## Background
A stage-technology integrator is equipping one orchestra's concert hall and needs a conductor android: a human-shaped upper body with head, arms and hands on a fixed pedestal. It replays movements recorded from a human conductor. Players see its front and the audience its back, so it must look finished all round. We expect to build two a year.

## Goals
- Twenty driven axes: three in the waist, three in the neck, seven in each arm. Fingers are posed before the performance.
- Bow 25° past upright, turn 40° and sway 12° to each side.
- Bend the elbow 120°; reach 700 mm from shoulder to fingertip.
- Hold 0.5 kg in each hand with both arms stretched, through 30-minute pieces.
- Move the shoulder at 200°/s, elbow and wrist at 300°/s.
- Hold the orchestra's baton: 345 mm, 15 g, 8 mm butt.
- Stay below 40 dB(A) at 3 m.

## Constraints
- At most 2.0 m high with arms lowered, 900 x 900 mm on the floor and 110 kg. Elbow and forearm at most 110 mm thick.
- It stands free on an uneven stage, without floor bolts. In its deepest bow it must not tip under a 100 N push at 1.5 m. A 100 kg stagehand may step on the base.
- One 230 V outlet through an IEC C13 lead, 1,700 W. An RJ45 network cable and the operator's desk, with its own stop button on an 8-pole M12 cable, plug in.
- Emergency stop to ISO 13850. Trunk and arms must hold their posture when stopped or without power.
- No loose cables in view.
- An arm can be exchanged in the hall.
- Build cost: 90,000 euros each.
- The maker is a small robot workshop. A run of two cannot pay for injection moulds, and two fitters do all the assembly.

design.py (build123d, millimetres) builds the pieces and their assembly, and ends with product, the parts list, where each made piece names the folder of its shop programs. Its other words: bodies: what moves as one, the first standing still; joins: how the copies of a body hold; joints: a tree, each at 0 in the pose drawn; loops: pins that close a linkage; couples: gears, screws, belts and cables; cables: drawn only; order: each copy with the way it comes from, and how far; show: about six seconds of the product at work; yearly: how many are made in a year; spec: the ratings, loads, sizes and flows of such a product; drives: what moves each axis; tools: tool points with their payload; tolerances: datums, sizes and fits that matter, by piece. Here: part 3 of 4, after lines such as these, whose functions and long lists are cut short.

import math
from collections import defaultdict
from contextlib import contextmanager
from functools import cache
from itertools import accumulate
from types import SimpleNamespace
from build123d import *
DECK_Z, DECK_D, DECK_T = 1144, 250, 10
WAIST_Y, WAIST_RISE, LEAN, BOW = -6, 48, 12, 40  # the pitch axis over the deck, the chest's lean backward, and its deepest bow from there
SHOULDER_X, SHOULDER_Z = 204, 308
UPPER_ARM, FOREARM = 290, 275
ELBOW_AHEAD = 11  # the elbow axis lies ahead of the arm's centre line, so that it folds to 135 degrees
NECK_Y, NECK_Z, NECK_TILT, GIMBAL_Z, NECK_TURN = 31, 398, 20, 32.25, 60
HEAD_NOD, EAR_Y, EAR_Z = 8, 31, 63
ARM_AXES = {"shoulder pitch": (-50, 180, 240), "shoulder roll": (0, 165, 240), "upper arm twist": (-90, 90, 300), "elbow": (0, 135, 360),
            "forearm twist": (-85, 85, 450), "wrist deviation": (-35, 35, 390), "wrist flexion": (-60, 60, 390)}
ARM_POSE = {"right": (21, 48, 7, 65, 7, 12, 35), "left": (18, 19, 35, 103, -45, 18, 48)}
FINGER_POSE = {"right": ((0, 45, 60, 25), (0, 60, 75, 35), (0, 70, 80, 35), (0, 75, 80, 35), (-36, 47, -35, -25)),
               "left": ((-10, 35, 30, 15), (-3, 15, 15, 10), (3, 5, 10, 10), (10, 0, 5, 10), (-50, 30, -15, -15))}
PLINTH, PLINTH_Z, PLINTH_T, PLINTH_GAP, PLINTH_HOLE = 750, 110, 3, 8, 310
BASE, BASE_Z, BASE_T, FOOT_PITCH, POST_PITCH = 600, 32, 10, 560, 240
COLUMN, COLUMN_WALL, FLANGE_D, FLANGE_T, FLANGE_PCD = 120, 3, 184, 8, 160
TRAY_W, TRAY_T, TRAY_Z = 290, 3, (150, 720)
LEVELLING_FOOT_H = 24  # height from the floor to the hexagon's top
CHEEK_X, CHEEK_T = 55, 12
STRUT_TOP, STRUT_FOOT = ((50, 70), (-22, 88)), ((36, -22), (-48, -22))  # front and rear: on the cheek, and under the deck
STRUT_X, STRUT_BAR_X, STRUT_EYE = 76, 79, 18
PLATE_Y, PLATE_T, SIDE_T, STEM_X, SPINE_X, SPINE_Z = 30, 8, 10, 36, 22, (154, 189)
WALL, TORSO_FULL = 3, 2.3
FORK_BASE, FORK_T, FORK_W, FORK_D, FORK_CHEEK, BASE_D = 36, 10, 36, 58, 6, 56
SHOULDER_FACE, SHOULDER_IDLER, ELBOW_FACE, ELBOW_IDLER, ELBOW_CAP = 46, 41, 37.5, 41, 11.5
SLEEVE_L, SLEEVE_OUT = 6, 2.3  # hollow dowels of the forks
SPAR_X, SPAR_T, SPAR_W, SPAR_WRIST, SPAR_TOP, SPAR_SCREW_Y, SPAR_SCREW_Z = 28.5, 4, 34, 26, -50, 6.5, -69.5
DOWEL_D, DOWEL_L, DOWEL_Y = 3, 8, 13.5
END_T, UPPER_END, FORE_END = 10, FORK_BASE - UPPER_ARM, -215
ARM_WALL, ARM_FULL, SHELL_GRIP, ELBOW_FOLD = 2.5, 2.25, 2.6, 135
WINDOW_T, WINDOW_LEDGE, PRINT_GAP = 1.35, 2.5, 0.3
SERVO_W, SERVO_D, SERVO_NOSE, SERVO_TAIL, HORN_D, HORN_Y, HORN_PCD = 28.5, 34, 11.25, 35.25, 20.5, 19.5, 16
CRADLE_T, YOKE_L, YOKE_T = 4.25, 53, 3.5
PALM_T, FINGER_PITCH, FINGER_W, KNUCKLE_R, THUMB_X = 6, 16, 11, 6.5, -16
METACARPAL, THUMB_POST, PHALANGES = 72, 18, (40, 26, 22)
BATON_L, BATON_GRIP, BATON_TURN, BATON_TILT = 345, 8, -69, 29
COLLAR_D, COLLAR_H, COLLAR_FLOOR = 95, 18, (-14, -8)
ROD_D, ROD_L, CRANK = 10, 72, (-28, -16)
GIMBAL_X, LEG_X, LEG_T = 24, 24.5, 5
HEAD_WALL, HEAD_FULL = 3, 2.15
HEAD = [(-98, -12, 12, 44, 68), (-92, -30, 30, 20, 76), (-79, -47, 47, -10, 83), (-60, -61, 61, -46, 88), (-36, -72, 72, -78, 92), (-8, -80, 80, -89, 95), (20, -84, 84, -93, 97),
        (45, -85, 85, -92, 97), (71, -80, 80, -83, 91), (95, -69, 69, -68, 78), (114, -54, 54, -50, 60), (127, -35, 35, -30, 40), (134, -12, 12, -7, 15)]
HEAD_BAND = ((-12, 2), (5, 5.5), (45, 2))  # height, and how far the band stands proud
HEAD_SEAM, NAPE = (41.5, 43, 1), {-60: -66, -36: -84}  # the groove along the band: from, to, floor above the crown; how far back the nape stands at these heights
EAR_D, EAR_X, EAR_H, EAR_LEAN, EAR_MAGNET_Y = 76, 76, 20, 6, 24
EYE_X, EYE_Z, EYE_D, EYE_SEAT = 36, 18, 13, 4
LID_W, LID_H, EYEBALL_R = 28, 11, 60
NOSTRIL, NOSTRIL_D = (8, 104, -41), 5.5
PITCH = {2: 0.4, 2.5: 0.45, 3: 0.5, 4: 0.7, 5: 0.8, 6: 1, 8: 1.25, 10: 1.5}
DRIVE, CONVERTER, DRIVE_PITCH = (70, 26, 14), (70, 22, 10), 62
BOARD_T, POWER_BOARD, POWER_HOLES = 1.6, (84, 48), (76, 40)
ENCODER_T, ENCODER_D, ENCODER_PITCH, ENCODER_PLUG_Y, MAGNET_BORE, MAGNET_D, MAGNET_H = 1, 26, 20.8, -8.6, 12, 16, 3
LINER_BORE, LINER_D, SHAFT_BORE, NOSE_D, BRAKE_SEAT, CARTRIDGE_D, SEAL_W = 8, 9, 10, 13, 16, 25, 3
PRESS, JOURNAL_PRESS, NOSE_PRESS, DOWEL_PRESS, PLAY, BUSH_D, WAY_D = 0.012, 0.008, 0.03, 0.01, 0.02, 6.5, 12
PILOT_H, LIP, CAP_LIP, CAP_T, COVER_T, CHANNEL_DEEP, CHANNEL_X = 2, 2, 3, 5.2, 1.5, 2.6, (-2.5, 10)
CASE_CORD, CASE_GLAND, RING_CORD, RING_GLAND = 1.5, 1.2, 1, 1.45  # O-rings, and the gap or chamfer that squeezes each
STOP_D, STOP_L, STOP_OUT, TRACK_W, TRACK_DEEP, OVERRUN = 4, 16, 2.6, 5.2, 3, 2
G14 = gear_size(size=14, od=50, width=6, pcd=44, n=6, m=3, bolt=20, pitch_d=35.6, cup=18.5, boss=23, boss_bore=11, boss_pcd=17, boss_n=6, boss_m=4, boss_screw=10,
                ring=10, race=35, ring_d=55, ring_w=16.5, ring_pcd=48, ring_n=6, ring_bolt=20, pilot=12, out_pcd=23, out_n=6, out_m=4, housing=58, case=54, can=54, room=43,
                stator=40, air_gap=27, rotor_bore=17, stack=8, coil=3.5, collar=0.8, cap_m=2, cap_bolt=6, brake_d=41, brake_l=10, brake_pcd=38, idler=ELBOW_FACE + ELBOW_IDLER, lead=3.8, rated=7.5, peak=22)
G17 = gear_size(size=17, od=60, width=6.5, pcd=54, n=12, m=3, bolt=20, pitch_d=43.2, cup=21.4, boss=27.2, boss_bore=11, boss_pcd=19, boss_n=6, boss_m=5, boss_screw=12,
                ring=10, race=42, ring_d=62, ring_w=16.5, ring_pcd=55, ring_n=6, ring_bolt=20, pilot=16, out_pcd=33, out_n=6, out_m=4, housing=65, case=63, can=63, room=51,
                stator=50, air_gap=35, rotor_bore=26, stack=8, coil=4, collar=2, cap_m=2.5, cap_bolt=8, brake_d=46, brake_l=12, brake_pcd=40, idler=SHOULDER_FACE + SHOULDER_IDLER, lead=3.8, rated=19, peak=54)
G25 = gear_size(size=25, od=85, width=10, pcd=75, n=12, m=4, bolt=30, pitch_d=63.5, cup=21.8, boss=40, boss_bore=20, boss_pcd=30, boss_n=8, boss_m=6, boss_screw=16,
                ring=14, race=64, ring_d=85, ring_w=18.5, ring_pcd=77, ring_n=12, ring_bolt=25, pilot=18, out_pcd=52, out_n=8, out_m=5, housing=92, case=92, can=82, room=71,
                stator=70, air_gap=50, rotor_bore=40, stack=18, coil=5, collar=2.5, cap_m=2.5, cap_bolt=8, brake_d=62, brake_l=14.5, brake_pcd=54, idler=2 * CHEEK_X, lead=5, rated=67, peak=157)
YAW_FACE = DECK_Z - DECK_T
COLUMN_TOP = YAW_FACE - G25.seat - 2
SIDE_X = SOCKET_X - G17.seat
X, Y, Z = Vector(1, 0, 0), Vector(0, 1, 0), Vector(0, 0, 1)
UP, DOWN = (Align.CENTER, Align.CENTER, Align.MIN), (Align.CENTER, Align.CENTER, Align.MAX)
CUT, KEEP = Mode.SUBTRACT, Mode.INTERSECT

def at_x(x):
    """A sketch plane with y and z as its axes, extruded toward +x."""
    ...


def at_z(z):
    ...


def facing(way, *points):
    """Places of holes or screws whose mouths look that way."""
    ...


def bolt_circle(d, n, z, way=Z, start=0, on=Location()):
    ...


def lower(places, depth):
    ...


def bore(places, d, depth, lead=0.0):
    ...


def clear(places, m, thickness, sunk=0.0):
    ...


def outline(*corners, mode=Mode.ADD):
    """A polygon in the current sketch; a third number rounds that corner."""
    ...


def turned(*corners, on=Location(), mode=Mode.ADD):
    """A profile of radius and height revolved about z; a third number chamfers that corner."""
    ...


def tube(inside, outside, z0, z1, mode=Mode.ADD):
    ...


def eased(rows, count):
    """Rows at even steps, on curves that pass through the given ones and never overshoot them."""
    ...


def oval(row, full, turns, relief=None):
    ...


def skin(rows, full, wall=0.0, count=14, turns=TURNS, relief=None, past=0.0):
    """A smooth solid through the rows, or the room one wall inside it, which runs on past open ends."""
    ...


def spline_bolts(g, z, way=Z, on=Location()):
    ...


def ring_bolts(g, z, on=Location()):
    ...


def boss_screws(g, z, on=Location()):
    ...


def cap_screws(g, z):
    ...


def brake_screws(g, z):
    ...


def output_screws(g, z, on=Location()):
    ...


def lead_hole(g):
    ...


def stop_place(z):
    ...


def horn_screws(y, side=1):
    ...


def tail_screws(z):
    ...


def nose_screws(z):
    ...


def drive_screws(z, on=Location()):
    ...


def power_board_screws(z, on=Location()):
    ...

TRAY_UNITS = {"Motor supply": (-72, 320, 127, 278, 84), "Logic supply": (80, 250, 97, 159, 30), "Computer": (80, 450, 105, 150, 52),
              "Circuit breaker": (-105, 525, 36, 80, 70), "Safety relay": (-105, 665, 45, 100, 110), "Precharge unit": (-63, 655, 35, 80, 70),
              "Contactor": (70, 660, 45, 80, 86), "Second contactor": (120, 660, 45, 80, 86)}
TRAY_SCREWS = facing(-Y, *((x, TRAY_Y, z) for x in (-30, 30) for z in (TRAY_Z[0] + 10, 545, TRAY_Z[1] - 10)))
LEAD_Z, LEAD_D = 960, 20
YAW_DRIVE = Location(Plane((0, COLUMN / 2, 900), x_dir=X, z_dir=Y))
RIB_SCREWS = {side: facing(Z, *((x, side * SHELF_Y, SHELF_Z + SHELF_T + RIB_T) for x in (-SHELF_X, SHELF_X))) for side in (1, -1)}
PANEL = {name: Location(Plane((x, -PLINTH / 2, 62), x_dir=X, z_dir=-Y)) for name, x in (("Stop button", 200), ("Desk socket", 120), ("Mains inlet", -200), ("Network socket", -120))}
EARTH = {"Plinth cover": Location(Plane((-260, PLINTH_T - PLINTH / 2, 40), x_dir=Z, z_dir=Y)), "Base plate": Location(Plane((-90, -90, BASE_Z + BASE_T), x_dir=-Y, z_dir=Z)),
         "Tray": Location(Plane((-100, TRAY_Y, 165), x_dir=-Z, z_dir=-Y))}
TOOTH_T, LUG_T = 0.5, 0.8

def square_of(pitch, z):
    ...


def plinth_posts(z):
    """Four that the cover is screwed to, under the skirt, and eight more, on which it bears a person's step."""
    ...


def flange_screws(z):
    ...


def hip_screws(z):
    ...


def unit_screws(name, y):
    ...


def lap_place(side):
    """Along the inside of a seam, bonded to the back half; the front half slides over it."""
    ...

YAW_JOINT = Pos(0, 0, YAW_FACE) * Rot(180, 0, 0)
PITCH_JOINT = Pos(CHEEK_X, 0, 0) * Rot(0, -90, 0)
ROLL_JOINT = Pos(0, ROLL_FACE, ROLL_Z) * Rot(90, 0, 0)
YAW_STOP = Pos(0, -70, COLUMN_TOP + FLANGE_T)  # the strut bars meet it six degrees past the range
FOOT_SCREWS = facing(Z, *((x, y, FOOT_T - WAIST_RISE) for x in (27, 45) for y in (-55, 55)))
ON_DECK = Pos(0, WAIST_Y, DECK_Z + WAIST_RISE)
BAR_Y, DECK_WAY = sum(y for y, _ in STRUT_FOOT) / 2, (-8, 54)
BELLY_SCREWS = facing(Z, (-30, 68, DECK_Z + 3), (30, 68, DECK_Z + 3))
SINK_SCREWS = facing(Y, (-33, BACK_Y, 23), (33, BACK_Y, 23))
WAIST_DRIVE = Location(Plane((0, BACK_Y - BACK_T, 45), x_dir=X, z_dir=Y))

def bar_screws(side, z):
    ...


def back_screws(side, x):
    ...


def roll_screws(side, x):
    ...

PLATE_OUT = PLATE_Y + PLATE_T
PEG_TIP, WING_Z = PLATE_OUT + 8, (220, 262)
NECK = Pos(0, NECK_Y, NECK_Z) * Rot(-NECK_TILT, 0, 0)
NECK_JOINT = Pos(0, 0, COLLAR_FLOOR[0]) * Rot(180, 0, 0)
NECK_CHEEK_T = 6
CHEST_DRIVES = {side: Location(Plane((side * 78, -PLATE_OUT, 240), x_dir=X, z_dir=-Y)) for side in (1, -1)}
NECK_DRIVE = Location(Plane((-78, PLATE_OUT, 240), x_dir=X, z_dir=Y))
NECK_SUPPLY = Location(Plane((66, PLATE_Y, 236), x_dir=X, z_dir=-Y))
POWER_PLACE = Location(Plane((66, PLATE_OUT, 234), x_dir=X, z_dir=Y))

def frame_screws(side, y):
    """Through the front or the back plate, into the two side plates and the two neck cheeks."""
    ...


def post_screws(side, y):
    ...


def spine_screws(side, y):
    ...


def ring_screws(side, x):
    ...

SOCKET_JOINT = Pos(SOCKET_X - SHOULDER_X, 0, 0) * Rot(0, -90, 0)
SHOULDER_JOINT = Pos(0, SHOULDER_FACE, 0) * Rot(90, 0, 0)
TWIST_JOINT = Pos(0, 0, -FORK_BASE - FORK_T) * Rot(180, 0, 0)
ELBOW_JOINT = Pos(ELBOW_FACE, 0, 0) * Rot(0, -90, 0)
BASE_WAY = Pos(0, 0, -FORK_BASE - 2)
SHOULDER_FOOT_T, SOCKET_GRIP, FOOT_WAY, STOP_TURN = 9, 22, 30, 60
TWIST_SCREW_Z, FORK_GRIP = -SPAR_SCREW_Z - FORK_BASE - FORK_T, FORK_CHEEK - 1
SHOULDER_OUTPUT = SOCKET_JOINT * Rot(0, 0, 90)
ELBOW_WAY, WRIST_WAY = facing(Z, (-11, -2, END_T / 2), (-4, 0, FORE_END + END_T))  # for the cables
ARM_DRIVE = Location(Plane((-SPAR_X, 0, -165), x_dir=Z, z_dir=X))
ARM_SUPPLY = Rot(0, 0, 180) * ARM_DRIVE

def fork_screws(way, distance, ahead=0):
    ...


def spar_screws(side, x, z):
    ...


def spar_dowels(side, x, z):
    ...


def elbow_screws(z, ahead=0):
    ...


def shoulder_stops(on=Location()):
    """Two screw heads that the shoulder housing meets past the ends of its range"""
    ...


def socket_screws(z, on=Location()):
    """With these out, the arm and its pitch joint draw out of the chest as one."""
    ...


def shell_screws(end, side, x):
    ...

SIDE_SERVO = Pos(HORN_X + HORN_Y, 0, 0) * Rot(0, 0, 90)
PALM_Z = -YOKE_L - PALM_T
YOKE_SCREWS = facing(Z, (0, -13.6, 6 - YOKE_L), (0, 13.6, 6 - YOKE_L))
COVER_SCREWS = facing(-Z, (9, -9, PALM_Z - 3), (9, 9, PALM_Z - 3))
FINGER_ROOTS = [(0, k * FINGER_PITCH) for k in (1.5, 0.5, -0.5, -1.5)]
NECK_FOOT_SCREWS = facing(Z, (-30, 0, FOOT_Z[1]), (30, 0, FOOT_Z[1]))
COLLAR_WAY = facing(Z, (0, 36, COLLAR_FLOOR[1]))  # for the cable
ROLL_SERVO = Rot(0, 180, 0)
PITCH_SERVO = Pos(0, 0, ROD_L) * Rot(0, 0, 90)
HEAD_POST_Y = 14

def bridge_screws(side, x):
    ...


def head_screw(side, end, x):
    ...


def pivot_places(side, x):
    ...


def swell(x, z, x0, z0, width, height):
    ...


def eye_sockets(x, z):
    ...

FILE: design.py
def features(x, z):
    """How far the face stands out from the plain head."""
    along = min(max((26 - z) / 54, 0), 1)
    nose = (20 * along ** 1.3 if z > -28 else 20 * math.exp(-((z + 28) / 8.5) ** 2)) * math.exp(-(x / (8 + 4 * along)) ** 2)
    return nose + eye_sockets(x, z) + sum(height * swell(x, z, *where) for height, *where in (
        (7, 15, -32, 7, 7), (4.5, EYE_X, EYE_Z, 13, 6), (2.5, 32, 37, 26, 8), (4, 44, -14, 20, 20),  # nostrils, eyelids, brows, cheeks
        (6, 0, -55, 22, 5.5), (6.5, 0, -68, 18, 5.5), (-4.5, 0, -61.5, 30, 2.6), (4, 0, -90, 18, 9)))  # upper lip, lower lip, mouth, chin


FACE_TURNS = [math.radians(90 + 180 * (0.3 * u + 0.7 * u ** 3)) for u in (k / 24 - 1 for k in range(48))]


def ear_place(side):
    return Rot(0, 0, 90 - 90 * side) * Pos(EAR_X, 0, 0) * Rot(0, 90 + EAR_LEAN, 0)


def ear_magnets(on=Location()):
    return [on * Pos(0, end * EAR_MAGNET_Y, 0) for end in (1, -1)]


def head_shell(end, outer, room):
    """The face (1) or the skull (-1), with ear seats and the two posts that reach the head's legs."""
    leg = LEG_X + LEG_T
    pads = [ear_place(s) * Pos(0, 0, -WALL - 2.5) * Cylinder(EAR_D / 2 + 3, 30, align=UP) for s in (1, -1)]
    mouths = [p for s in (1, -1) for p in facing(s * X, (s * (EAR_X + 5), end * HEAD_POST_Y, 0))]
    posts = [p * Cylinder(5.5, EAR_X + 5 - leg, align=DOWN) for p in mouths]
    with BuildPart() as shell:
        add(outer)
        add(room.cut(*pads, *posts), mode=CUT)
        for side in (1, -1):
            with Locations(ear_place(side)):
                Cylinder(EAR_D / 2 + PRINT_GAP, 30, align=UP, mode=CUT)
            bore(ear_magnets(ear_place(side)), 5.2, 2)
        with BuildSketch(at_x(-100)):  # the opening for the neck
            outline((-110, -31), (-48, -32, 24), (-22, -52, 14), (-10, -74, 30), (42, -106), (-110, -106))
        extrude(amount=200, mode=CUT)
        with BuildSketch(at_x(-100)):  # the seam: over the crown, through the ears, and behind the jaw
            outline((0.2 * end, 160), (0.2 * end, -25), (-40 + 0.2 * end, -55), (-40, -120), (130 * end, -120), (130 * end, 160))
        extrude(amount=200, mode=KEEP)
        clear(mouths, 3, EAR_X + 5 - leg, EAR_X + 1 - leg)
    return shell.part


def eye_place(side):
    row = min(eased(HEAD, 200), key=lambda r: abs(r[0] - EYE_Z))
    y = (row[3] + row[4] + (row[4] - row[3]) * (1 - (EYE_X / row[2]) ** HEAD_FULL) ** (1 / HEAD_FULL)) / 2 + features(EYE_X, EYE_Z)
    return Pos(side * EYE_X, round(y) - 1, EYE_Z) * Rot(0, 0, -15 * side) * Rot(-90, 0, 0)


def eye_opening():
    """The almond between the lids, down to the white of the eye."""
    with BuildPart() as almond:
        with BuildSketch(at_z(-6)):
            with BuildLine():
                ThreePointArc((-LID_W / 2, 0), (0, LID_H / 2), (LID_W / 2, 0))
                ThreePointArc((LID_W / 2, 0), (0, -LID_H / 2), (-LID_W / 2, 0))
            make_face()
        extrude(amount=14)
        with Locations((-3, 0, -EYEBALL_R)):
            Sphere(EYEBALL_R, rotation=(90, 0, -90), mode=CUT)
    return almond.part


def make_face_shell():
    outer = skin(HEAD, HEAD_FULL, 0, 90, FACE_TURNS, features)
    room = skin(HEAD, HEAD_FULL, HEAD_WALL + 0.5, 30, FACE_TURNS[::2], eye_sockets)
    shell, almond = head_shell(1, outer, room), eye_opening()
    with BuildPart() as face:
        add(shell)
        add([eye_place(side) * Rot(0, 0, 90 - 90 * side) * almond for side in (1, -1)], mode=CUT)
        bore([Pos(side * NOSTRIL[0], *NOSTRIL[1:]) * Rot(-145, 0, 0) for side in (1, -1)], NOSTRIL_D, 11)
        bore([eye_place(side) * Pos(0, 0, 8) for side in (1, -1)], EYE_D + 0.4, 8 + EYE_SEAT)
        bore([Pos(0, -EAR_Y, -EAR_Z) * Rot(30 - HEAD_NOD, 0, 0) * Pos(0, 0, 3 - GIMBAL_Z)], COLLAR_D + 6, 60)  # room for the collar when the head bows
        bore(facing(Z, (0, -EAR_Y, 5 - EAR_Z)), 88, 60)
    return face.part


def make_skull():
    rows, nape = eased(HEAD, 240), [(z, x0, x1, NAPE.get(z, y0), y1) for z, x0, x1, y0, y1 in HEAD]
    turns = [math.radians(90 + 18 * k) for k in range(20)]

    def belt(steps):
        sections = [[z, *(v + proud * (-1) ** i for i, v in enumerate(min(rows, key=lambda r: abs(r[0] - z))[1:], 1))] for z, proud in steps]
        return Solid.make_loft([oval(row, HEAD_FULL, turns) for row in sections], ruled=True)

    low, high, floor = HEAD_SEAM
    groove = belt(((low, 6), (high, 6))) - belt(((low - 1, floor), (high + 1, floor)))
    band = belt(HEAD_BAND) - groove
    with BuildPart() as outer:
        add(skin(nape, HEAD_FULL, 0, 48, turns))
        add(band)
    return head_shell(-1, outer.part, skin(nape, HEAD_FULL, HEAD_WALL, 24, turns))


def make_ear():
    r = EAR_D / 2
    with BuildPart() as ear:
        turned((r - 8, 0), (r, 0), (r, 12), (r - 1.5, 12), (r - 1.5, 13), (r - 5, EAR_H), (r - 7.5, EAR_H), (r - 7.5, EAR_H - 3), (0, EAR_H - 3), (0, EAR_H - 5), (r - 8, EAR_H - 5))
        with Locations(*ear_magnets()):
            Cylinder(5, EAR_H - 5, align=UP)
        bore([p * Rot(180, 0, 0) for p in ear_magnets()], 5.2, 2)
    return ear.part


def make_ear_ring():
    with BuildPart() as ring:
        tube(EAR_D - 20, EAR_D - 15.5, EAR_H - 3, EAR_H + 0.3)
    return ring.part


def make_ear_disc():
    with BuildPart() as plate:
        turned((0, EAR_H - 3), (EAR_D / 2 - 10.25, EAR_H - 3), (EAR_D / 2 - 10.25, EAR_H, 0.5), (0, EAR_H))
    return plate.part


def make_eye():
    r = EYE_D / 2
    with BuildPart() as eye:
        with BuildSketch(Plane.XZ):
            with BuildLine():
                Polyline((0, 1.5), (0, -EYE_SEAT), (r, -EYE_SEAT), (r, -0.5))
                RadiusArc((r, -0.5), (0, 1.5), -11.5)
            make_face()
        revolve(axis=Axis.Z)
    return eye.part


# ================================================================ assembly: where each copy stands, what carries it, and when it goes in
PLACES, BODIES = defaultdict(list), defaultdict(list, pedestal=[])
JOINS, JOINTS, COUPLES, LOOPS, DRIVES, TOOLS, CABLES, ORDER = [], [], [], [], [], [], [], []
BENCH, MOTORS = [ORDER], {}
HERE = Location()
LOCKED = "Thread lock screw"  # medium strength; countersunk, shell, set and pivot screws go in with it too


def point(frame, *p):
    return [round(v, 3) for v in (frame * Pos(*p)).position]


def heading(frame, way):
    return [round(v, 6) for v in (frame * Pos(way)).position - frame.position]


def stand(piece, place, body):
    PLACES[piece].append(place)
    BODIES[body].append(f"{piece}-{len(PLACES[piece])}")
    return BODIES[body][-1]


def put(names, frame, way, travel=120):
    BENCH[-1].append({"put": names, "from": heading(frame, way), "travel": travel})
    return names


def fit(piece, place, body, way=Z, travel=120):
    return put([stand(piece, place, body)], place, way, travel)[0]


def fit_unit(place, way, *parts):
    return put([stand(piece, place, body) for piece, body in parts], place, way)


def screw(m, length, places, body, kind=LOCKED, travel=0):
    return put([stand(f"{kind} M{m}x{length}", p, body) for p in places], places[0], Z, travel or length + 10)


@contextmanager
def built_aside(name, frame, way, travel=120, last=None):
    """last is a short move at right angles, which ends the way in and slides the group onto its dowels."""
    BENCH.append([])
    yield
    steps = BENCH.pop()
    BENCH[-1].append({"group": name, "steps": steps})
    if last:
        BENCH[-1].append({"put": [f"@{name}"], "path": [heading(frame, last), heading(frame, way * travel)]})
    else:
        put([f"@{name}"], frame, way, travel)


def hinge(name, on, moves, frame, axis, span=None, **more):
    JOINTS.append({"name": name, "type": "hinge", "on": on, "moves": moves, "at": point(frame, 0, 0, 0), "axis": heading(frame, axis), **({"range": list(span)} if span else {}), **more})


def bush(d, wall, at, host, body):
    JOINS.append([fit(f"Cable bush {d}x{wall:g}", at, body), host, "glue"])


def pressed(piece, places, host, body):
    JOINS.extend([pin, host, "press"] for pin in put([stand(piece, p, body) for p in places], places[0], Z, 30))


def build_motor(name, g, at, housing, hollow):
    """Motor, brake and encoder in their can, with the wave generator on the shaft; it is run on the bench before it goes in."""
    n, spin, heads = g.size, f"{name} rotor", g.floor - g.cap_m - 0.2
    rings = ("Rotor bearing outer ring", housing), ("Rotor bearing inner ring", spin)
    can = fit(f"Motor can {n}", at, housing)
    bush(BUSH_D, (g.can - g.room) / 2, at * lead_hole(g)[0], can, housing)
    with built_aside(f"{name} cartridge", at, Z):
        cartridge = fit("Bearing cartridge", at * Pos(0, 0, g.seal), housing)
        seal = fit("Shaft seal", at * Pos(0, 0, g.seal), housing, -Z)
        fixed = fit_unit(at * Pos(0, 0, g.bearing), Z, *rings)
    coils = fit(f"Motor stator {n}", at, housing)
    with built_aside(f"{name} shaft", at, Z):
        shaft = fit(f"Rotor shaft {n}", at, spin)
        magnets = fit(f"Motor rotor {n}", at, spin)
    with built_aside(f"{name} wave generator", at, -Z):
        plug = fit(f"Wave generator {n}", at, spin)
        lip = fit("Tube seal", at * Pos(0, 0, g.seat - SEAL_W), spin, -Z)
    fit_unit(at, Z, (f"Brake body {n}", housing), (f"Brake disc {n}", spin))
    loose = fit_unit(at * Pos(0, 0, g.cap), Z, *rings)
    cap = fit(f"Motor cap {n}", at, housing)
    screw(g.cap_m, g.cap_bolt, within(at, cap_screws(g, heads) + brake_screws(g, heads)), housing)
    magnet = fit("Encoder magnet", at * Pos(0, 0, g.board - 0.5 - MAGNET_H), spin)
    fit("Encoder board", at * Pos(0, 0, g.board), housing)
    screw(2, 4, bolt_circle(ENCODER_PITCH, 2, g.board + ENCODER_T, on=at), housing)
    cover = fit("Encoder cover open" if hollow else "Encoder cover", at * Pos(0, 0, g.end), housing)
    JOINS.extend([*pair, "glue"] for pair in ((coils, can), (magnets, shaft), (magnet, shaft), (cover, cap)))
    JOINS.extend([*pair, "press"] for pair in ((cartridge, can), (seal, cartridge), (fixed[0], cartridge), (loose[1], shaft), (plug, shaft), (lip, plug)))
    MOTORS[name] = SimpleNamespace(g=g, at=at, body=housing, cap=cap)
    return coils, magnets, plug


def gear_joint(name, g, at, housing, output, speed, turn=None, lead=0, stop=0, hollow=False):
    """Builds one joint into the housing that is there; turn is the place of its output, lead the way its cables leave, stop the angle of its stop pin, and hollow that wires run through it."""
    n, spin, turn, ring_at = g.size, f"{name} rotor", turn or at, at * Rot(0, 0, stop)
    at = at * Rot(0, 0, lead)
    fit(f"Circular spline {n}", at, housing)
    fit(f"O-ring {g.od}x{CASE_CORD}", at * Pos(0, 0, g.seat + LIP + CASE_GLAND / 2), housing)
    with built_aside(f"{name} motor", at, Z):
        coils, magnets, plug = build_motor(name, g, at, housing, hollow)
    screw(g.m, g.bolt, spline_bolts(g, g.bolt_z, -Z, at), housing, travel=g.bolt + g.face + 10)
    fit(f"O-ring {g.ring_d - 2 * RING_CORD}x{RING_CORD}", at * Pos(0, 0, g.face - 0.3 * RING_GLAND), housing, -Z)
    with built_aside(f"{name} gear", at, -Z, 130):
        outer, inner = put([stand(f"Output bearing {n} outer ring", ring_at, housing), stand(f"Output bearing {n} inner ring", turn, output)], at, Z)
        if g is G14:
            pressed("Stop pin", [ring_at * stop_place(STOP_L - STOP_OUT) * Rot(180, 0, 0)], outer, housing)
        cup = fit(f"Flexspline {n}", turn, output)
        fit(f"Flexspline washer {n}", turn * Pos(0, 0, g.ring + g.boss_h), output)
        screw(g.boss_m, g.boss_screw, boss_screws(g, g.ring + g.boss_h + 2, turn), output)
        JOINS.append([fit(f"Cable tube {n}", turn, output), inner, "glue"])
    screw(g.m, g.ring_bolt, ring_bolts(g, g.step, ring_at), housing)
    joint = next(j for j in JOINTS if j["name"] == name)
    JOINTS.append({"name": spin, "type": "hinge", "on": housing, "moves": spin, "at": point(at, 0, 0, 0), "axis": joint["axis"]})
    COUPLES.append({"follows": spin, "drive": name, "ratio": -100 if joint["on"] == housing else 100, "between": [plug, cup], "unit": True})
    DRIVES.append({"joint": name, "by": [coils, magnets], "rated": g.rated, "peak": g.peak, "speed": speed, "brake": True})


def servo(name, at, case, horn, speed, way, turn):
    parts = put([stand("Servo actuator case", at, case), stand("Servo actuator horn", turn, horn)], at, way)
    DRIVES.append({"joint": name, "by": parts, "rated": 1.2, "peak": 3.9, "speed": speed, "brake": False})


def idler(name, fork):
    m = MOTORS[name]
    JOINS.append([fit_unit(m.at * Pos(0, 0, m.g.idler), Z, ("Fork bearing inner ring", m.body), ("Fork bearing outer ring", fork))[0], m.cap, "press"])


def servo_drive(at, body, piece="Servo drive"):
    unit = fit(piece, at, body)
    screw(2.5, 8, drive_screws(4, at), body)
    return unit


def tie(d, at, host, body):
    JOINS.append([fit(f"Cable tie {d}", at, body), host, "glue"])


def earth_stud(piece, through=0):
    """A toothed washer bites through the coat; on a sheet the screw comes from behind and a nut holds the ring."""
    at, b = EARTH[piece], "pedestal"
    if through:
        screw(4, 8, [at * Pos(0, 0, -through) * Rot(180, 0, 0)], b, "Earth screw")
    fit("Toothed washer", at, b)
    fit("Ring terminal", at * Pos(0, 0, TOOTH_T), b)
    fit("Earth nut" if through else "Earth screw M4x8", at * Pos(0, 0, TOOTH_T + LUG_T), b)


def within(frame, places):
    return [frame * p for p in places]


TORSO_FRAME = ON_DECK * Rot(LEAN, 0, 0)
COLLAR_FRAME = TORSO_FRAME * NECK
GIMBAL_FRAME = COLLAR_FRAME * Pos(0, 0, GIMBAL_Z)
HEAD_FRAME = GIMBAL_FRAME * Rot(HEAD_NOD, 0, 0)
# Cable ties, which keep the pull of the moving loops off the plugs
COLUMN_TIE, DECK_TIE = Location(Plane((-35, COLUMN / 2, 990), x_dir=Z, z_dir=Y)), Location(Plane((DECK_WAY[0], 82, YAW_FACE), x_dir=Y, z_dir=-Z))
CHEST_TIE = Location(Plane((-26, PLATE_OUT, 172), x_dir=Z, z_dir=Y))
LIMB_TIES = {"Upper arm": ARM_SUPPLY, "Forearm": ARM_SUPPLY * Pos(0, 0, CONVERTER[2])}
WING_TIES = {side: Location(Plane((side * 62, -PLATE_Y - PLATE_T / 2, WING_Z[1]), x_dir=Y, z_dir=Z)) for side in (1, -1)}
TRUNK_TIE_D, WING_TIE_D, LIMB_TIE_D = 14, 9, 6


def arm_frames(hand):
    """The frame of each link. The left arm's are the right arm's turned half round, so its front is -y."""
    s = 1 if hand == "right" else -1
    pitch, roll, twist, elbow, wring, deviation, flexion = ARM_POSE[hand]
    f = SimpleNamespace(s=s, socket=TORSO_FRAME * Pos(s * SHOULDER_X, 0, SHOULDER_Z) * Rot(0, 0, 90 - 90 * s))
    f.clocked = f.socket * SOCKET_JOINT * Rot(0, 0, 30 * s - 90)
    f.shoulder = f.socket * Rot(s * pitch, 0, 0)
    f.drum = f.shoulder * Rot(90 - 90 * s, 0, 0)
    f.fork = f.shoulder * Rot(0, -roll, 0)
    f.upper = f.fork * Rot(0, 0, s * twist)
    f.elbow = f.upper * Pos(0, s * ELBOW_AHEAD, -UPPER_ARM)
    f.cheeks = f.elbow * Rot(s * elbow, 0, 0)
    f.base = f.cheeks * Pos(0, -s * ELBOW_AHEAD, 0)
    f.shoulder_base, f.elbow_base = f.fork * Rot(0, 0, 90 - 90 * s), f.base * Rot(0, 0, -90)
    f.fore = f.base * Rot(0, 0, s * wring)
    f.wrist = f.fore * Pos(0, 0, -FOREARM)
    f.cradle = f.wrist * Rot(s * deviation, 0, 0)
    f.hand = f.cradle * Rot(0, -flexion, 0)
    return f


ARMS = {hand: arm_frames(hand) for hand in ARM_POSE}


def lay_out_axes():
    hinge("waist yaw", "pedestal", "deck", Pos(0, 0, YAW_FACE), Z, (-45, 45))
    hinge("waist pitch", "deck", "waist", TORSO_FRAME, -X, (-10, BOW))
    # The full roll is free with the chest near its rest; the controller narrows it to 8 degrees in a full bow and 13 leaning back, where the waist band nears the struts
    hinge("waist roll", "waist", "chest", TORSO_FRAME * ROLL_JOINT, Z, (-15, 15))
    hinge("neck yaw", "chest", "collar", COLLAR_FRAME * NECK_JOINT, -Z, (-NECK_TURN, NECK_TURN))
    hinge("neck roll", "collar", "gimbal", GIMBAL_FRAME, Y, (-20, 20))
    hinge("neck pitch", "gimbal", "head", GIMBAL_FRAME, -X, (-30, 30))
    for hand, f in ARMS.items():
        links = ["chest", *(f"{hand} {link}" for link in ("shoulder", "shoulder fork", "upper arm", "elbow fork", "forearm", "wrist", "hand"))]
        axes = ((f.socket * Pos(SOCKET_JOINT.position), f.s * X), (f.shoulder, -Y), (f.fork * Pos(TWIST_JOINT.position), f.s * Z), (f.elbow, f.s * X), (f.base * Pos(TWIST_JOINT.position), f.s * Z), (f.wrist, f.s * X), (f.cradle, -Y))
        for k, (name, (least, most, _)) in enumerate(ARM_AXES.items()):
            hinge(f"{hand} {name}", links[k], links[k + 1], *axes[k], (least - ARM_POSE[hand][k], most - ARM_POSE[hand][k]))


def build_pedestal():
    b, top = "pedestal", BASE_Z + BASE_T
    fit("Base plate", HERE, b)
    for place in square_of(FOOT_PITCH, 0):
        fit_unit(place * Pos(0, 0, LEVELLING_FOOT_H), -Z, ("Levelling foot stud", b), ("Levelling foot base", b))
        fit("Lock nut", place * Pos(0, 0, top), b)
    put([stand("Plinth post", p, b) for p in plinth_posts(top)], HERE, Z)
    earth_stud("Base plate")
    with built_aside("plinth", HERE, Z):
        cover = fit("Plinth cover", HERE, b)
        for piece in ("Stop button", "Desk socket", "Network socket"):
            fit(piece, PANEL[piece], b)
            fit("Panel nut", PANEL[piece], b, -Z)
        JOINS.append([fit("Mains inlet", PANEL["Mains inlet"], b), cover, "snap"])
        earth_stud("Plinth cover", PLINTH_T)
    pegs = screw(6, 12, square_of(POST_PITCH, PLINTH_Z), b)
    JOINS.extend([fit("Hole plug", place, b), cover, "snap"] for place in square_of(FOOT_PITCH, PLINTH_Z))
    with built_aside("column", HERE, Z):
        foot, column, shelf, head = (fit(piece, HERE, b, Z, 360) for piece in ("Column foot", "Column", "Column shelf", "Column head"))
        JOINS.extend([piece, column, "weld"] for piece in (foot, shelf, head))
    for place in flange_screws(top + FLANGE_T):
        screw(8, 16, [place], b, travel=100)
    with built_aside("tray", HERE, -Y):
        fit("Tray", HERE, b)
        earth_stud("Tray", TRAY_T)
        for piece in TRAY_UNITS:
            fit(piece, HERE, b, -Y)
        screw(4, 8, [p for piece in TRAY_UNITS for p in unit_screws(piece, -COLUMN / 2)], b)
    screw(3, 6, TRAY_SCREWS, b)
    servo_drive(YAW_DRIVE, b)
    JOINS.append([fit("Grommet", facing(Y, (0, COLUMN / 2, LEAD_Z))[0], b), column, "snap"])
    tie(TRUNK_TIE_D, COLUMN_TIE, column, b)
    with built_aside("waist yaw", HERE, Z):
        fit("Yaw housing", YAW_JOINT, b)
        gear_joint("waist yaw", G25, YAW_JOINT, b, "deck", 90, lead=30)
    screw(8, 16, flange_screws(COLUMN_TOP + FLANGE_T), b)
    fit("Yaw stop", YAW_STOP, b)
    screw(6, 20, [YAW_STOP * Pos(0, 0, 13)], b)
    return {1: pegs[1::2], -1: pegs[::2]}


def build_strut(name, side, top, foot):
    up, down = (TORSO_FRAME * Pos(side * STRUT_X, *top)).position, Vector(side * (STRUT_BAR_X + STRUT_EYE / 2), foot[0], DECK_Z + foot[1])
    along = (up - down).normalized()
    across = (X - along * along.X).normalized()
    eyes = [Location(Plane(p, z_dir=side * X)) for p in (up, down)]
    put([stand("Strut sleeve", Location(Plane(up, x_dir=across, z_dir=along)), f"{name} sleeve"), stand("Strut rod", Location(Plane(down, x_dir=across, z_dir=-along)), f"{name} rod"),
         stand("Strut ball", eyes[0], "waist"), stand("Strut ball", eyes[1], "deck")], HERE, Z)
    screw(5, 25, lower(eyes[:1], -STRUT_EYE / 2), "waist")
    screw(5, 25, lower(eyes[1:], -STRUT_EYE / 2), "deck")
    length = (up - down).length
    JOINTS.append({"name": f"{name} eye", "type": "ball", "on": "deck", "moves": f"{name} rod", "at": list(down), "axis": list(along), "slack": True})
    JOINTS.append({"name": name, "type": "slide", "on": f"{name} rod", "moves": f"{name} sleeve", "at": list(down), "axis": list(along), "range": [round(103 - length, 2), round(178 - length, 2)]})
    LOOPS.append({"between": [f"{name} sleeve", "waist"], "at": list(up), "type": "ball"})


def build_waist():
    t = TORSO_FRAME
    with built_aside("deck", HERE, Z):
        tie(TRUNK_TIE_D, DECK_TIE, fit("Deck", HERE, "deck"), "deck")
        for side in (1, -1):
            fit("Strut bar", Pos(side * STRUT_BAR_X, BAR_Y, YAW_FACE) * Rot(0, 0, 90 - 90 * side), "deck", -Z)
        screw(4, 12, lower(bar_screws(1, DECK_Z) + bar_screws(-1, DECK_Z), 4.5), "deck")
    screw(5, 16, output_screws(G25, -4.5, YAW_JOINT), "deck")
    with built_aside("waist pitch", HERE, Z):
        fit("Pitch housing", ON_DECK, "deck")
        gear_joint("waist pitch", G25, ON_DECK * PITCH_JOINT, "deck", "waist", 45, turn=t * PITCH_JOINT, lead=180)
    screw(6, 12, within(ON_DECK, lower(FOOT_SCREWS, 5)), "deck")
    fit("Waist cheek right", t, "waist", X)
    screw(5, 16, output_screws(G25, -6, t * PITCH_JOINT), "waist")
    with built_aside("waist back", t, -Y):
        fit("Waist back", t, "waist")
        fit("Heat sink", t, "waist", -Y)
        screw(3, 12, within(t, lower(SINK_SCREWS, 3.5)), "waist")
        servo_drive(t * WAIST_DRIVE, "waist")
    screw(4, 20, within(t, back_screws(1, CHEEK_X + CHEEK_T)), "waist")
    idler("waist pitch", "waist")
    fit("Waist cheek left", t, "waist", -X)
    screw(4, 20, within(t, back_screws(-1, CHEEK_X + CHEEK_T)), "waist")
    for side, hand in ((1, "right"), (-1, "left")):
        for end, top, foot in zip(("front", "rear"), STRUT_TOP, STRUT_FOOT):
            build_strut(f"{hand} {end} strut", side, top, foot)
    fit("Belly cover", HERE, "deck", Y)
    screw(4, 12, BELLY_SCREWS, "deck")
    with built_aside("hip", HERE, Z, 400):
        drum = fit("Hip drum", HERE, "pedestal")
        JOINS.extend([insert, drum, "press"] for insert in put([stand("Threaded insert", p, "pedestal") for p in hip_screws(COLUMN_TOP)], HERE, -Z))
    for place in hip_screws(COLUMN_TOP - FLANGE_T):
        screw(6, 16, [place], "pedestal", travel=150)
    with built_aside("waist roll", t, Z):
        fit("Roll housing", t, "waist")
        gear_joint("waist roll", G25, t * ROLL_JOINT, "waist", "chest", 45, lead=-60)
    for side in (1, -1):
        screw(6, 16, within(t, roll_screws(side, CHEEK_X + CHEEK_T - 6.5)), "waist")


def build_chest():
    t, b = TORSO_FRAME, "chest"
    with built_aside("chest front", t, Y):
        front = fit("Chest plate front", t, b)
        servo_drive(t * NECK_SUPPLY, b, "Servo supply")
        fit("Spine block", t, b, -Y)
        screw(5, 16, within(t, spine_screws(1, PLATE_Y)), b)
        tie(TRUNK_TIE_D, t * CHEST_TIE, front, b)
    screw(5, 20, output_screws(G25, -10, t * ROLL_JOINT), b)
    for hand, f in ARMS.items():
        at = f.socket * SOCKET_JOINT
        with built_aside(f"{hand} shoulder pitch", t, -Y):
            f.housing = fit("Socket housing", f.clocked, b)
            gear_joint(f"{hand} shoulder pitch", G17, at, b, f"{hand} shoulder", ARM_AXES["shoulder pitch"][2], turn=f.drum * SHOULDER_OUTPUT, lead=90 - 90 * f.s, hollow=True)
            fit("Chest side", f.socket * Pos(SIDE_X - SHOULDER_X, 0, 0), b, -X)
            screw(4, 30, socket_screws(G17.seat - SOCKET_GRIP, f.clocked), b)
            screw(5, 8, shoulder_stops(f.clocked), b)
    with built_aside("neck yaw", t, -Y):
        fit("Twist housing", COLLAR_FRAME * NECK_JOINT, b)
        gear_joint("neck yaw", G14, COLLAR_FRAME * NECK_JOINT, b, "collar", 180, lead=180)
        for side in (1, -1):
            fit("Neck cheek", t * Pos(side * (SPAR_X + NECK_CHEEK_T / 2), 0, 0), b, side * X)
            screw(4, 12, within(COLLAR_FRAME * NECK_JOINT, spar_screws(side, SPAR_X + NECK_CHEEK_T, TWIST_SCREW_Z)), b, "Countersunk screw")
    for side in (1, -1):
        if side < 0:
            with built_aside("chest back", t, -Y):
                back = fit("Chest plate back", t, b)
                for at in WING_TIES.values():
                    tie(WING_TIE_D, t * at, back, b)
            screw(5, 16, within(t, spine_screws(side, -PLATE_OUT)), b)
        wide, narrow = frame_screws(side, PLATE_OUT)
        screw(5, 16, within(t, wide), b)
        screw(3, 16, within(t, narrow), b)
    for at in (NECK_DRIVE, *CHEST_DRIVES.values()):
        servo_drive(t * at, b)
    put([stand("Board spacer", p, b) for p in power_board_screws(0, t * POWER_PLACE)], t, Y)
    fit("Power board", t * POWER_PLACE * Pos(0, 0, 5), b)
    screw(3, 12, power_board_screws(5 + BOARD_T, t * POWER_PLACE), b)
    fit("Neck ring", COLLAR_FRAME, b)
    for side in (1, -1):
        screw(3, 12, within(COLLAR_FRAME, ring_screws(side, SPAR_X + NECK_CHEEK_T + 7)), b)
    for hand, f in ARMS.items():
        with built_aside(f"{hand} socket", f.socket, X):
            socket = fit("Shoulder socket", t * Rot(0, 0, 90 - 90 * f.s), b)
            JOINS.extend([[fit(f"Armhole rim {hand}", t, b, -f.s * X), socket, "glue"], [socket, f.housing, "glue"]])


def close_chest(side):
    """The front shell goes on once the neck is wired, the back one last, after the arms are plugged in."""
    t, b = TORSO_FRAME, "chest"
    end, piece, strip = ("front", "Chest shell", "Chest insert") if side > 0 else ("back", "Back shell", "Spine insert")
    with built_aside(f"{end} shell", t, side * Y):
        shell = fit(piece, t, b)
        JOINS.append([fit(f"Waist band {end}", t, b, -Z), shell, "glue"])
        if side < 0:
            JOINS.extend([fit(f"Vent rim {level} {hand}", t, b, Y), shell, "glue"] for level in ("upper", "lower") for hand in ARMS)
    heads = screw(4, 10, within(t, post_screws(side, PLATE_OUT + 4)), b)
    with built_aside(f"{end} insert", t, side * Y):
        insert = fit(strip, t, b)
        if side < 0:
            guide = fit("Light guide", t, b, Y)
            JOINS.extend([[guide, insert, "glue"], [fit("LED strip", t, b, Y), guide, "glue"]])
        for head, tip in zip(heads, post_screws(side, PEG_TIP)):
            magnet = fit("Cover magnet", t * tip, b, -Z)
            JOINS.extend([[magnet, insert, "glue"], [magnet, head, "magnet"]])


def build_digit(name, at, hand, root, length, pose):
    """A post or metacarpal on the palm plate, and three links."""
    at = at * Rot(0, 0, pose[0] * ARMS[hand].s)
    body, foot = f"{hand} hand", at
    with built_aside(name, ARMS[hand].hand, ARMS[hand].s * Y if root == "Thumb post" else -Z):
        fit(root, at, body)
        for piece, reach, bend in zip(("Proximal phalanx", "Middle phalanx", "Fingertip"), (length, *PHALANGES), pose[1:]):
            at = at * Pos(0, 0, -reach) * Rot(0, bend, 0)
            fit(piece, at, body, Y)
            screw(3, 8, within(at, facing(Y, (0, FINGER_W / 2 - 2.5, 0))), body)
    return foot * Pos(0, 0, PALM_T - 3.2)


def build_hand(hand):
    f, b = ARMS[hand], f"{hand} hand"
    palm, roots = fit("Palm plate", f.hand, b), []
    if hand == "right":
        post = f.hand * Pos(THUMB_X, 0, PALM_Z) * Rot(0, 0, BATON_TURN)
        clamp = post * Pos(0, 0, -THUMB_POST) * Rot(0, BATON_TILT, 0)
        with built_aside("baton holder", clamp, -Z):
            fit("Thumb post", post, b)
            fit("Baton clamp", clamp, b, Y)
            screw(3, 8, within(clamp, facing(Y, (0, 3, 0))), b)
            fit("Baton", clamp * Pos(0, 0, -14), b, -Z)
            screw(3, 3, within(clamp, facing(Y, (0, BATON_GRIP / 2 + 2.98, -23))), b, "Set screw")
        roots.append(post * Pos(0, 0, PALM_T - 3.2))
    for name, (x, y), pose in zip(("index", "middle", "ring", "little"), FINGER_ROOTS, FINGER_POSE[hand]):
        roots.append(build_digit(f"{hand} {name} finger", f.hand * Pos(x, f.s * y, PALM_Z), hand, "Metacarpal", METACARPAL, pose))
    roots.append(build_digit(f"{hand} thumb", f.hand * Pos(THUMB_X, f.s * 1.5 * FINGER_PITCH, PALM_Z), hand, "Thumb post", THUMB_POST, FINGER_POSE[hand][4]))
    screw(3, 8, roots, b)
    fit("Wrist yoke", f.hand, b)
    screw(3, 10, within(f.hand, YOKE_SCREWS), b)
    fit("Hand cover", f.hand, b, X)
    screw(2, 8, within(f.hand, COVER_SCREWS), b)
    TOOLS.append({"on": palm, "at": point(f.hand, THUMB_X, 0, PALM_Z), "payload_kg": 0.5})

def shell_half(hand, limb, at, side):
    """The inner half goes on at the bench; the outer one, with its window, when the limb hangs in its fork and is plugged in."""
    body, end = f"{hand} {limb.lower()}", FORE_END if limb == "Forearm" else UPPER_END
    if side < 0:
        fit(f"{limb} shell inner {hand}", at, body, -X)
    else:
        with built_aside(f"{hand} {limb} shell", at, X):
            shell = fit(f"{limb} shell outer {hand}", at, body)
            JOINS.append([fit(f"{limb} window {hand}", at, body, X), shell, "glue"])
    screw(2.5, 6, within(at, shell_screws(end, side, SPAR_X + SPAR_T + SHELL_GRIP)), body, "Shell screw")


def dowel_flanks(at, z, host, body):
    for side in (1, -1):
        pressed("Spar dowel", within(at, spar_dowels(side, SPAR_X + SPAR_T - DOWEL_L, z)), host, body)


@contextmanager
def limb_closed(hand, limb, at, body, spar_piece, end):
    """The two spars with the drive between them, and the inner shell."""
    turned_round = at * Rot(0, 0, 180)
    with built_aside(f"{hand} {limb} spar", at, -X):
        fit(spar_piece, turned_round, body)
        servo_drive(at * ARM_DRIVE, body)
    screw(4, 10, within(at, spar_screws(-1, SPAR_X + SPAR_T, SPAR_SCREW_Z)), body, "Countersunk screw")
    yield
    screw(4, 10, within(at, spar_screws(-1, SPAR_X + SPAR_T, end + END_T / 2)), body, "Countersunk screw")
    with built_aside(f"{hand} {limb} outer spar", at, X):
        host = fit(spar_piece, at, body)
        if limb == "Forearm":
            host = servo_drive(at * ARM_SUPPLY, body, "Servo supply")
        tie(LIMB_TIE_D, at * LIMB_TIES[limb], host, body)
    screw(4, 10, within(at, spar_screws(1, SPAR_X + SPAR_T, SPAR_SCREW_Z) + spar_screws(1, SPAR_X + SPAR_T, end + END_T / 2)), body, "Countersunk screw")
    shell_half(hand, limb, at, -1)


def build_twist(name, at, body, base_piece, base, fork, faces, m, stop):
    """The twist joint at the top of a limb, under the base of the fork that carries it."""
    dowel_flanks(at, SPAR_SCREW_Z, fit("Twist housing", at * TWIST_JOINT, body), body)
    gear_joint(name, G14, at * TWIST_JOINT, body, fork, ARM_AXES[name.split(" ", 1)[1]][2], base * TWIST_JOINT, stop=stop, hollow=True)
    with built_aside(f"{name} base", base, Z):
        bar = fit(base_piece, base, fork)
        bush(LINER_D, FORK_T, base * BASE_WAY, bar, fork)
        for way, face in zip((Y, -Y), faces):
            pressed(f"Hollow dowel {m + 2}", within(base, fork_screws(way, face + SLEEVE_OUT - SLEEVE_L)[::2]), bar, fork)
    screw(4, 10, output_screws(G14, -4, base * TWIST_JOINT), fork)


def build_forearm(hand):
    f, fork, b, wrist = ARMS[hand], f"{hand} elbow fork", f"{hand} forearm", f"{hand} wrist"
    build_twist(f"{hand} forearm twist", f.fore, b, "Elbow base", f.elbow_base, fork, (ELBOW_FACE, ELBOW_IDLER), 3, STOP_TURN)
    with limb_closed(hand, "Forearm", f.fore, b, "Forearm spar", FORE_END), built_aside(f"{hand} wrist", f.fore, X):
        bush(WAY_D, END_T, f.fore * WRIST_WAY, fit("Wrist carrier", f.fore, b), b)
        servo(f"{hand} wrist deviation", f.wrist * SIDE_SERVO, b, wrist, ARM_AXES["wrist deviation"][2], -Z, f.cradle * SIDE_SERVO)
        screw(2.5, 8, within(f.wrist * SIDE_SERVO, tail_screws(SERVO_TAIL + 3.5)), b)
        fit("Wrist cradle", f.cradle, wrist, -X)
        screw(2, 5, within(f.cradle * SIDE_SERVO, horn_screws(HORN_Y + 2)), wrist)
        servo(f"{hand} wrist flexion", f.cradle, wrist, f"{hand} hand", ARM_AXES["wrist flexion"][2], Y, f.hand)
        screw(2.5, 8, within(f.cradle, nose_screws(-SERVO_NOSE - 3.5)), wrist)
        with built_aside(f"{hand} hand", f.hand, -Z):
            build_hand(hand)
        for side in (1, -1):
            screw(2, 6, within(f.hand, horn_screws(HORN_Y + YOKE_T, side)), f"{hand} hand")


def build_upper_arm(hand):
    f, b, fork = ARMS[hand], f"{hand} upper arm", f"{hand} elbow fork"
    build_twist(f"{hand} upper arm twist", f.upper, b, "Shoulder base", f.shoulder_base, f"{hand} shoulder fork", (SHOULDER_FACE, SHOULDER_IDLER), 4, 90 - 90 * f.s)
    with limb_closed(hand, "Upper arm", f.upper, b, "Upper spar", UPPER_END), built_aside(f"{hand} elbow", f.upper, X):
        fit("Elbow housing", f.elbow, b)
        gear_joint(f"{hand} elbow", G14, f.elbow * ELBOW_JOINT, b, fork, ARM_AXES["elbow"][2], f.cheeks * ELBOW_JOINT, 90 - 30 * f.s, -f.s * STOP_TURN)
        at = f.upper * Pos(0, 0, UPPER_END + END_T / 2) * Rot(90 - 90 * f.s, 0, 0)
        with built_aside(f"{hand} elbow plate", f.upper, Z):
            plate = fit("Elbow plate", at, b)
            bush(WAY_D, END_T, at * ELBOW_WAY, plate, b)
            dowel_flanks(at, 0, plate, b)
        screw(4, 16, within(f.elbow, elbow_screws(FORK_BASE + END_T)), b)
    fit(f"Elbow cap {hand}", f.cheeks, fork, X)
    screw(4, 12, output_screws(G14, -6, f.cheeks * ELBOW_JOINT), fork)
    with built_aside(f"{hand} forearm", f.base, -Z, last=-(SLEEVE_OUT + 0.5) * X):
        build_forearm(hand)
    screw(3, 16, within(f.base, fork_screws(X, ELBOW_FACE + FORK_GRIP)), fork)
    idler(f"{hand} elbow", fork)
    fit(f"Elbow cheek {hand}", f.cheeks, fork, -X)
    screw(3, 16, within(f.base, fork_screws(-X, ELBOW_IDLER + FORK_GRIP)), fork)


def build_arm(hand):
    f, b, fork = ARMS[hand], f"{hand} shoulder", f"{hand} shoulder fork"
    drum, cheeks = f.drum, f.shoulder_base
    fit("Shoulder housing", drum, b, X)
    screw(4, 12, output_screws(G17, -4, drum * SHOULDER_OUTPUT)[1:], b)
    gear_joint(f"{hand} shoulder roll", G17, drum * SHOULDER_JOINT, b, fork, ARM_AXES["shoulder roll"][2], turn=cheeks * SHOULDER_JOINT, lead=270 - FOOT_WAY)
    fit("Shoulder cheek front", cheeks, fork, Y)
    screw(4, 12, output_screws(G17, -4, cheeks * SHOULDER_JOINT), fork)
    with built_aside(f"{hand} arm", cheeks, -Z, last=-(SLEEVE_OUT + 0.5) * Y):
        build_upper_arm(hand)
    screw(4, 16, within(cheeks, fork_screws(Y, SHOULDER_FACE + FORK_GRIP)), fork)
    idler(f"{hand} shoulder roll", fork)
    fit("Shoulder cheek back", cheeks, fork, -Y)
    screw(4, 16, within(cheeks, fork_screws(-Y, SHOULDER_IDLER + FORK_GRIP)), fork)
    shell_half(hand, "Upper arm", f.upper, 1)
    shell_half(hand, "Forearm", f.fore, 1)


def build_neck():
    c, g, h = COLLAR_FRAME, GIMBAL_FRAME, HEAD_FRAME
    crank = Pos((h * Pos(0, 0, ROD_L)).position - g.position) * g
    with built_aside("collar", c, Z):
        bush(BUSH_D, 6, c * COLLAR_WAY[0], fit("Collar", c, "collar"), "collar")
    screw(4, 8, output_screws(G14, -2, c * NECK_JOINT), "collar")
    with built_aside("neck roll", c, Z):
        fit("Neck foot", c, "collar")
        servo("neck roll", g * ROLL_SERVO, "collar", "gimbal", 120, -Z, g)
        screw(2.5, 6, within(g * ROLL_SERVO, tail_screws(SERVO_TAIL + 2.3)), "collar")
    screw(3, 10, within(c, NECK_FOOT_SCREWS), "collar")
    fit("Neck gimbal", g, "gimbal")
    for side in (1, -1):
        screw(2, 5, within(g, horn_screws(HORN_Y + 3, side)), "gimbal")
    with built_aside("head frame", h, Z):
        fit("Head bridge", h, "head")
        servo("neck pitch", h * PITCH_SERVO, "head", "neck crank", 180, -Z, crank * Rot(0, 0, 90))
        screw(2.5, 8, within(h * PITCH_SERVO, tail_screws(SERVO_TAIL + 3.5)), "head")
        fit("Neck crank", crank, "neck crank", -Z)
        for side in (1, -1):
            screw(2, 5, within(crank * Rot(0, 0, 90), horn_screws(GIMBAL_X - 2.2, side)), "neck crank")
        for side in (1, -1):
            fit("Head leg", h * Pos(LEG_X if side > 0 else -LEG_X - LEG_T, 0, 0), "head", side * X)
            screw(3, 10, within(h, bridge_screws(side, LEG_X + LEG_T)), "head")
    hinge("neck crank", "head", "neck crank", crank, X)
    for side, hand in ((1, "right"), (-1, "left")):
        put([stand("Pivot screw 4x6", g * pivot_places(side, GIMBAL_X + 6)[0][0], "gimbal")], g, side * X)
        rod = Pos((g * Pos(side * (GIMBAL_X + 5.2), *CRANK)).position - h.position) * h
        fit("Neck rod", rod, f"{hand} neck rod", side * X)
        put([stand("Pivot screw 4x10", frame * pivot_places(side, GIMBAL_X + 10)[1][0], body) for frame, body in ((g, "gimbal"), (crank, "neck crank"))], g, side * X)
        hinge(f"{hand} neck rod", "gimbal", f"{hand} neck rod", rod, X)
        LOOPS.append({"between": [f"{hand} neck rod", "neck crank"], "at": point(rod, 0, 0, ROD_L), "axis": heading(rod, X)})


def close_head():
    h, ears = HEAD_FRAME, HEAD_FRAME * Pos(0, EAR_Y, EAR_Z)
    seats, magnets = {side: ears * ear_place(side) for side in (1, -1)}, defaultdict(list)
    for piece, end, way_in in (("Face shell", 1, Y), ("Skull", -1, Vector(0, -1, 0.4).normalized())):
        with built_aside(piece.lower(), ears, way_in):
            shell = fit(piece, ears, "head")
            if end > 0:
                JOINS.extend([fit("Eye", ears * eye_place(side), "head"), shell, "glue"] for side in (1, -1))
            for side, at in seats.items():
                place = at * Pos(0, side * end * EAR_MAGNET_Y, 0)
                magnets[side].append((place, fit("Cover magnet", place * Pos(0, 0, -2), "head")))
                JOINS.append([magnets[side][-1][1], shell, "glue"])
    for side, at in seats.items():
        screw(3, 8, within(h, head_screw(side, 1, LEG_X + LEG_T + 4) + head_screw(side, -1, LEG_X + LEG_T + 4)), "head")
        with built_aside(f"{'right' if side > 0 else 'left'} ear", at, Z):  # it pulls off its magnets to bare the two screws
            ear = fit("Ear", at, "head")
            JOINS.extend([fit(piece, at, "head"), ear, "glue"] for piece in ("Ear ring", "Ear disc"))
            for place, mate in magnets[side]:
                magnet = fit("Cover magnet", place, "head", -Z)
                JOINS.extend([[magnet, ear, "glue"], [magnet, mate, "magnet"]])


def build_skirt(pegs):
    """Each half slides in, snaps onto the plinth, and is bolted to the shelf by two long hexagons whose ends lie just under the rim."""
    b = "pedestal"
    for side, end in ((1, "front"), (-1, "back")):
        with built_aside(f"skirt {end}", HERE, side * Y, 300):
            half = fit(f"Skirt {end}", HERE, b)
            rib, foot = (fit(f"Skirt {piece} {end}", HERE, b, -side * Y, 260) for piece in ("rib", "foot"))
            laps = [fit("Seam lap", lap_place(s), b) for s in (1, -1) if side < 0]
            JOINS.extend([piece, half, "glue"] for piece in (rib, foot, *laps))
        JOINS.extend([foot, peg, "snap"] for peg in pegs[side])
        put([stand("Skirt bolt", p, b) for p in RIB_SCREWS[side]], HERE, Z, 280)


lay_out_axes()
PEGS = build_pedestal()
build_waist()
build_chest()
build_neck()
close_chest(1)
close_head()
build_arm("right")
build_arm("left")
close_chest(-1)
build_skirt(PEGS)


# ================================================================ what each piece is
BLUE, WHITE, BLACK = "#2a4fb4 anodised aluminium", "#f2f2f0 paint", "#141414 paint"
ALUMINIUM = "aluminium 6061-T6"
ARM_SHELLS = [f"{limb} shell {half} {hand}" for limb in ("Upper arm", "Forearm") for half in ("outer", "inner") for hand in ARMS]
MADE = {
    ("mild steel S235", "dark grey paint"): ("Base plate", "Column", "Column foot", "Column shelf", "Column head"),
    ("aluminium 5052-H32", WHITE): ("Plinth cover",),
    ("aluminium 5052-H32", "aluminium"): ("Tray",),
    ("ABS", "#f2f2f0 plastic"): ("Skirt front", "Skirt back", "Skirt rib front", "Skirt rib back", "Skirt foot front", "Skirt foot back", "Seam lap"),
    (ALUMINIUM, BLUE): ("Yaw housing", "Yaw stop", "Strut bar", "Pitch housing", "Waist cheek right", "Waist cheek left", "Waist back", "Roll housing", "Chest plate front", "Chest plate back", "Spine block", "Chest side", "Neck cheek",
                        "Socket housing", "Shoulder housing", "Shoulder cheek front", "Shoulder cheek back", "Shoulder base", "Twist housing", "Upper spar", "Forearm spar", "Elbow plate", "Elbow housing",
                        "Elbow cap right", "Elbow cap left", "Elbow cheek right", "Elbow cheek left", "Elbow base", "Wrist carrier", "Wrist cradle", "Wrist yoke", "Neck foot", "Neck gimbal", "Neck crank",
                        "Head leg", "Head bridge", "Motor can 17", "Motor can 25", "Motor cap 14", "Motor cap 17", "Motor cap 25"),
    (ALUMINIUM, "#141414 anodised aluminium"): ("Deck", "Heat sink", "Neck rod"),
    (ALUMINIUM, "aluminium"): ("Collar", "Motor can 14"),
    (ALUMINIUM, "#8e9094 anodised aluminium"): ("Palm plate", "Metacarpal", "Thumb post", "Proximal phalanx", "Middle phalanx", "Fingertip", "Baton clamp"),
    ("stainless steel 303", "stainless steel"): ("Rotor shaft 14", "Rotor shaft 17", "Rotor shaft 25", "Bearing cartridge"),
    ("stainless steel 304", "stainless steel"): ("Flexspline washer 14", "Flexspline washer 17", "Flexspline washer 25", "Cable tube 14", "Cable tube 17", "Cable tube 25"),
    ("PA12", WHITE): ("Hip drum", "Chest shell", "Back shell", "Face shell", "Hand cover", *ARM_SHELLS),
    ("PA12", BLACK): ("Waist band front", "Waist band back", "Chest insert", "Spine insert", "Shoulder socket", "Neck ring", "Ear disc", "Encoder cover", "Encoder cover open",
                      *(f"Vent rim {level} {hand}" for level in ("upper", "lower") for hand in ARMS)),
    ("PA12", "#2e2e30 paint"): ("Belly cover",),
    ("PA12", "#8f9094 metallic paint"): ("Skull", "Ear"),
    ("resin", "#e2ecec plastic"): ("Armhole rim right", "Armhole rim left", "Light guide", "Ear ring"),
    ("resin", "#24486e plastic"): ("Eye",),
    ("resin", "clear"): [f"{limb} window {hand}" for limb in ("Upper arm", "Forearm") for hand in ARMS],
    ("FR4", "black"): ("Encoder board",),
    ("FR4", "green"): ("Power board",),
}
PIECES = {name: {"folder": name.lower().replace(" ", "_"), "material": material, "finish": finish} for (material, finish), names in MADE.items() for name in names}
for piece in ("Face shell", "Skull", "Chest shell", "Back shell"):
    PIECES[piece]["inside"] = BLACK
for piece in ARM_SHELLS:
    PIECES[piece]["inside"] = "#55565a paint"


def threads(places, m, depth, male=False, pitch=None):
    return [{"male": male, "d": m, "pitch": pitch or PITCH[m], "from": point(p, 0, 0, 0), "to": point(p, 0, 0, -depth)} for p in places]


def buy(piece, name, material, finish, grams, tapped=()):
    PIECES[piece] = {"bought": name, "material": material, "finish": finish, "grams": grams, **({"threads": list(tapped)} if tapped else {})}


for g, torque, gear_g, ring_g, motor, motor_g, brake in ((G14, 7.8, (45, 18, 27), (125, 55), 0.1, (42, 18), (0.12, 60)), (G17, 24, (75, 30, 45), (140, 80), 0.25, (66, 28), (0.32, 85)),
                                                         (G25, 67, (210, 84, 126), (270, 290), 1.25, (250, 100), (1.3, 210))):
    n = g.size
    for piece, grams in zip(("Circular spline", "Flexspline", "Wave generator"), gear_g):
        buy(f"{piece} {n}", f"strain wave gear size {n}, cup type, solid wave generator bored {NOSE_D} H7 with a flat, ratio 100, {torque} N m", "alloy steel", "steel", grams)
    name = f"crossed roller output bearing for a size {n} cup set, {g.ring_d} x {g.ring_w}, bolted rings, with its lip seal"
    buy(f"Output bearing {n} outer ring", name, "bearing steel", "ground steel", ring_g[0])
    buy(f"Output bearing {n} inner ring", name, "bearing steel", "ground steel", ring_g[1], threads(output_screws(g, 0), g.out_m, g.ring - 1.5) + threads(boss_screws(g, g.ring), g.boss_m, 0.7 * g.ring))
    name = f"frameless torque motor {g.stator} x {g.stack}, bore {g.rotor_bore}, 48 V, {motor} N m"
    buy(f"Motor stator {n}", name, "laminated silicon steel and copper", "copper", motor_g[0])
    buy(f"Motor rotor {n}", name, "steel ring with neodymium magnets", "nickel", motor_g[1])
    name = f"spring-applied brake {brake[0]} N m, 24 V 4 W, {g.brake_d} x {g.brake_l}, bore {BRAKE_SEAT} with a flat"
    buy(f"Brake body {n}", name, "mild steel S235", "zinc steel", brake[1], threads(brake_screws(g, g.cap), g.cap_m, 6))
    buy(f"Brake disc {n}", name, "steel hub with linings", "black", round(brake[1] / 8))
    for inside, cord in ((g.od, CASE_CORD), (g.ring_d - 2 * RING_CORD, RING_CORD)):
        PIECES[f"O-ring {inside}x{cord}"] = {"bought": f"ORING {inside}x{cord}", "material": "rubber NBR"}
for ring in ("inner", "outer"):
    buy(f"Rotor bearing {ring} ring", "thin section ball bearing 6702-2RS, 15 x 21 x 4", "bearing steel", "steel", 1.7)
    buy(f"Fork bearing {ring} ring", "thin section ball bearing 6706-2RS, 30 x 37 x 4", "bearing steel", "steel", 4)
buy("Shaft seal", "rotary shaft seal 15 x 21 x 3, single lip, NBR", "rubber NBR", "black rubber", 1.3)
buy("Tube seal", "rotary shaft seal 9 x 13 x 3, single lip, NBR", "rubber NBR", "black rubber", 0.5)
buy("Encoder magnet", "ring magnet 16 x 12 x 3, magnetised across its diameter, N35SH", "neodymium", "nickel", 2)
buy("Stop pin", "hardened dowel ISO 8734, 4 m6 x 16", "alloy steel", "ground steel", 1.6)
PIECES["Spar dowel"] = {"bought": f"ISO2338 {DOWEL_D}x{DOWEL_L}"}
for m in (3, 4):
    buy(f"Hollow dowel {m + 2}", f"hardened dowel sleeve {m + 2} m6 x {m + 0.2} x {SLEEVE_L}", "alloy steel", "ground steel", round(0.16 * m, 1))
PIECES["Cover magnet"] = {"bought": "MAGNET 5x2"}
SERVO = "brushless servo actuator 24 V, 1.2 N m, 3.9 N m peak, 65 rpm, with reducer, driver, absolute encoder and RS-485"
buy("Servo actuator case", SERVO, "aluminium", "#181818 anodised aluminium", 92, threads(tail_screws(SERVO_TAIL) + nose_screws(-SERVO_NOSE), 2.5, 5.5))
buy("Servo actuator horn", SERVO, "aluminium", "aluminium", 14, threads(horn_screws(HORN_Y) + horn_screws(HORN_Y, -1), 2, 4.5))
buy("Servo drive", "two-axis servo drive 48 V, 2 x 15 A, with three EtherCAT ports, RS-485 for servos and for two absolute encoders with their 3 V backup, and two brake outputs of 24 V", "aluminium", "black", 45)
buy("Servo supply", "potted converter 48 V to 24 V 100 W, with the servos' bus looped through", "aluminium", "black", 30)
STRUT = "gas strut with ball eyes, 178 long, stroke 75, 50 N"
buy("Strut sleeve", STRUT, "aluminium", BLUE, 40)
buy("Strut rod", STRUT, "steel", "chrome", 42)
buy("Strut ball", STRUT, "steel", "steel", 5)
buy("Baton", "conductor's baton, carbon composite, 345 long", "carbon composite", "#77787a paint", 15)
FOOT = "levelling foot M10 x 50 with a hexagon socket in the stud, base 50, 350 kg"
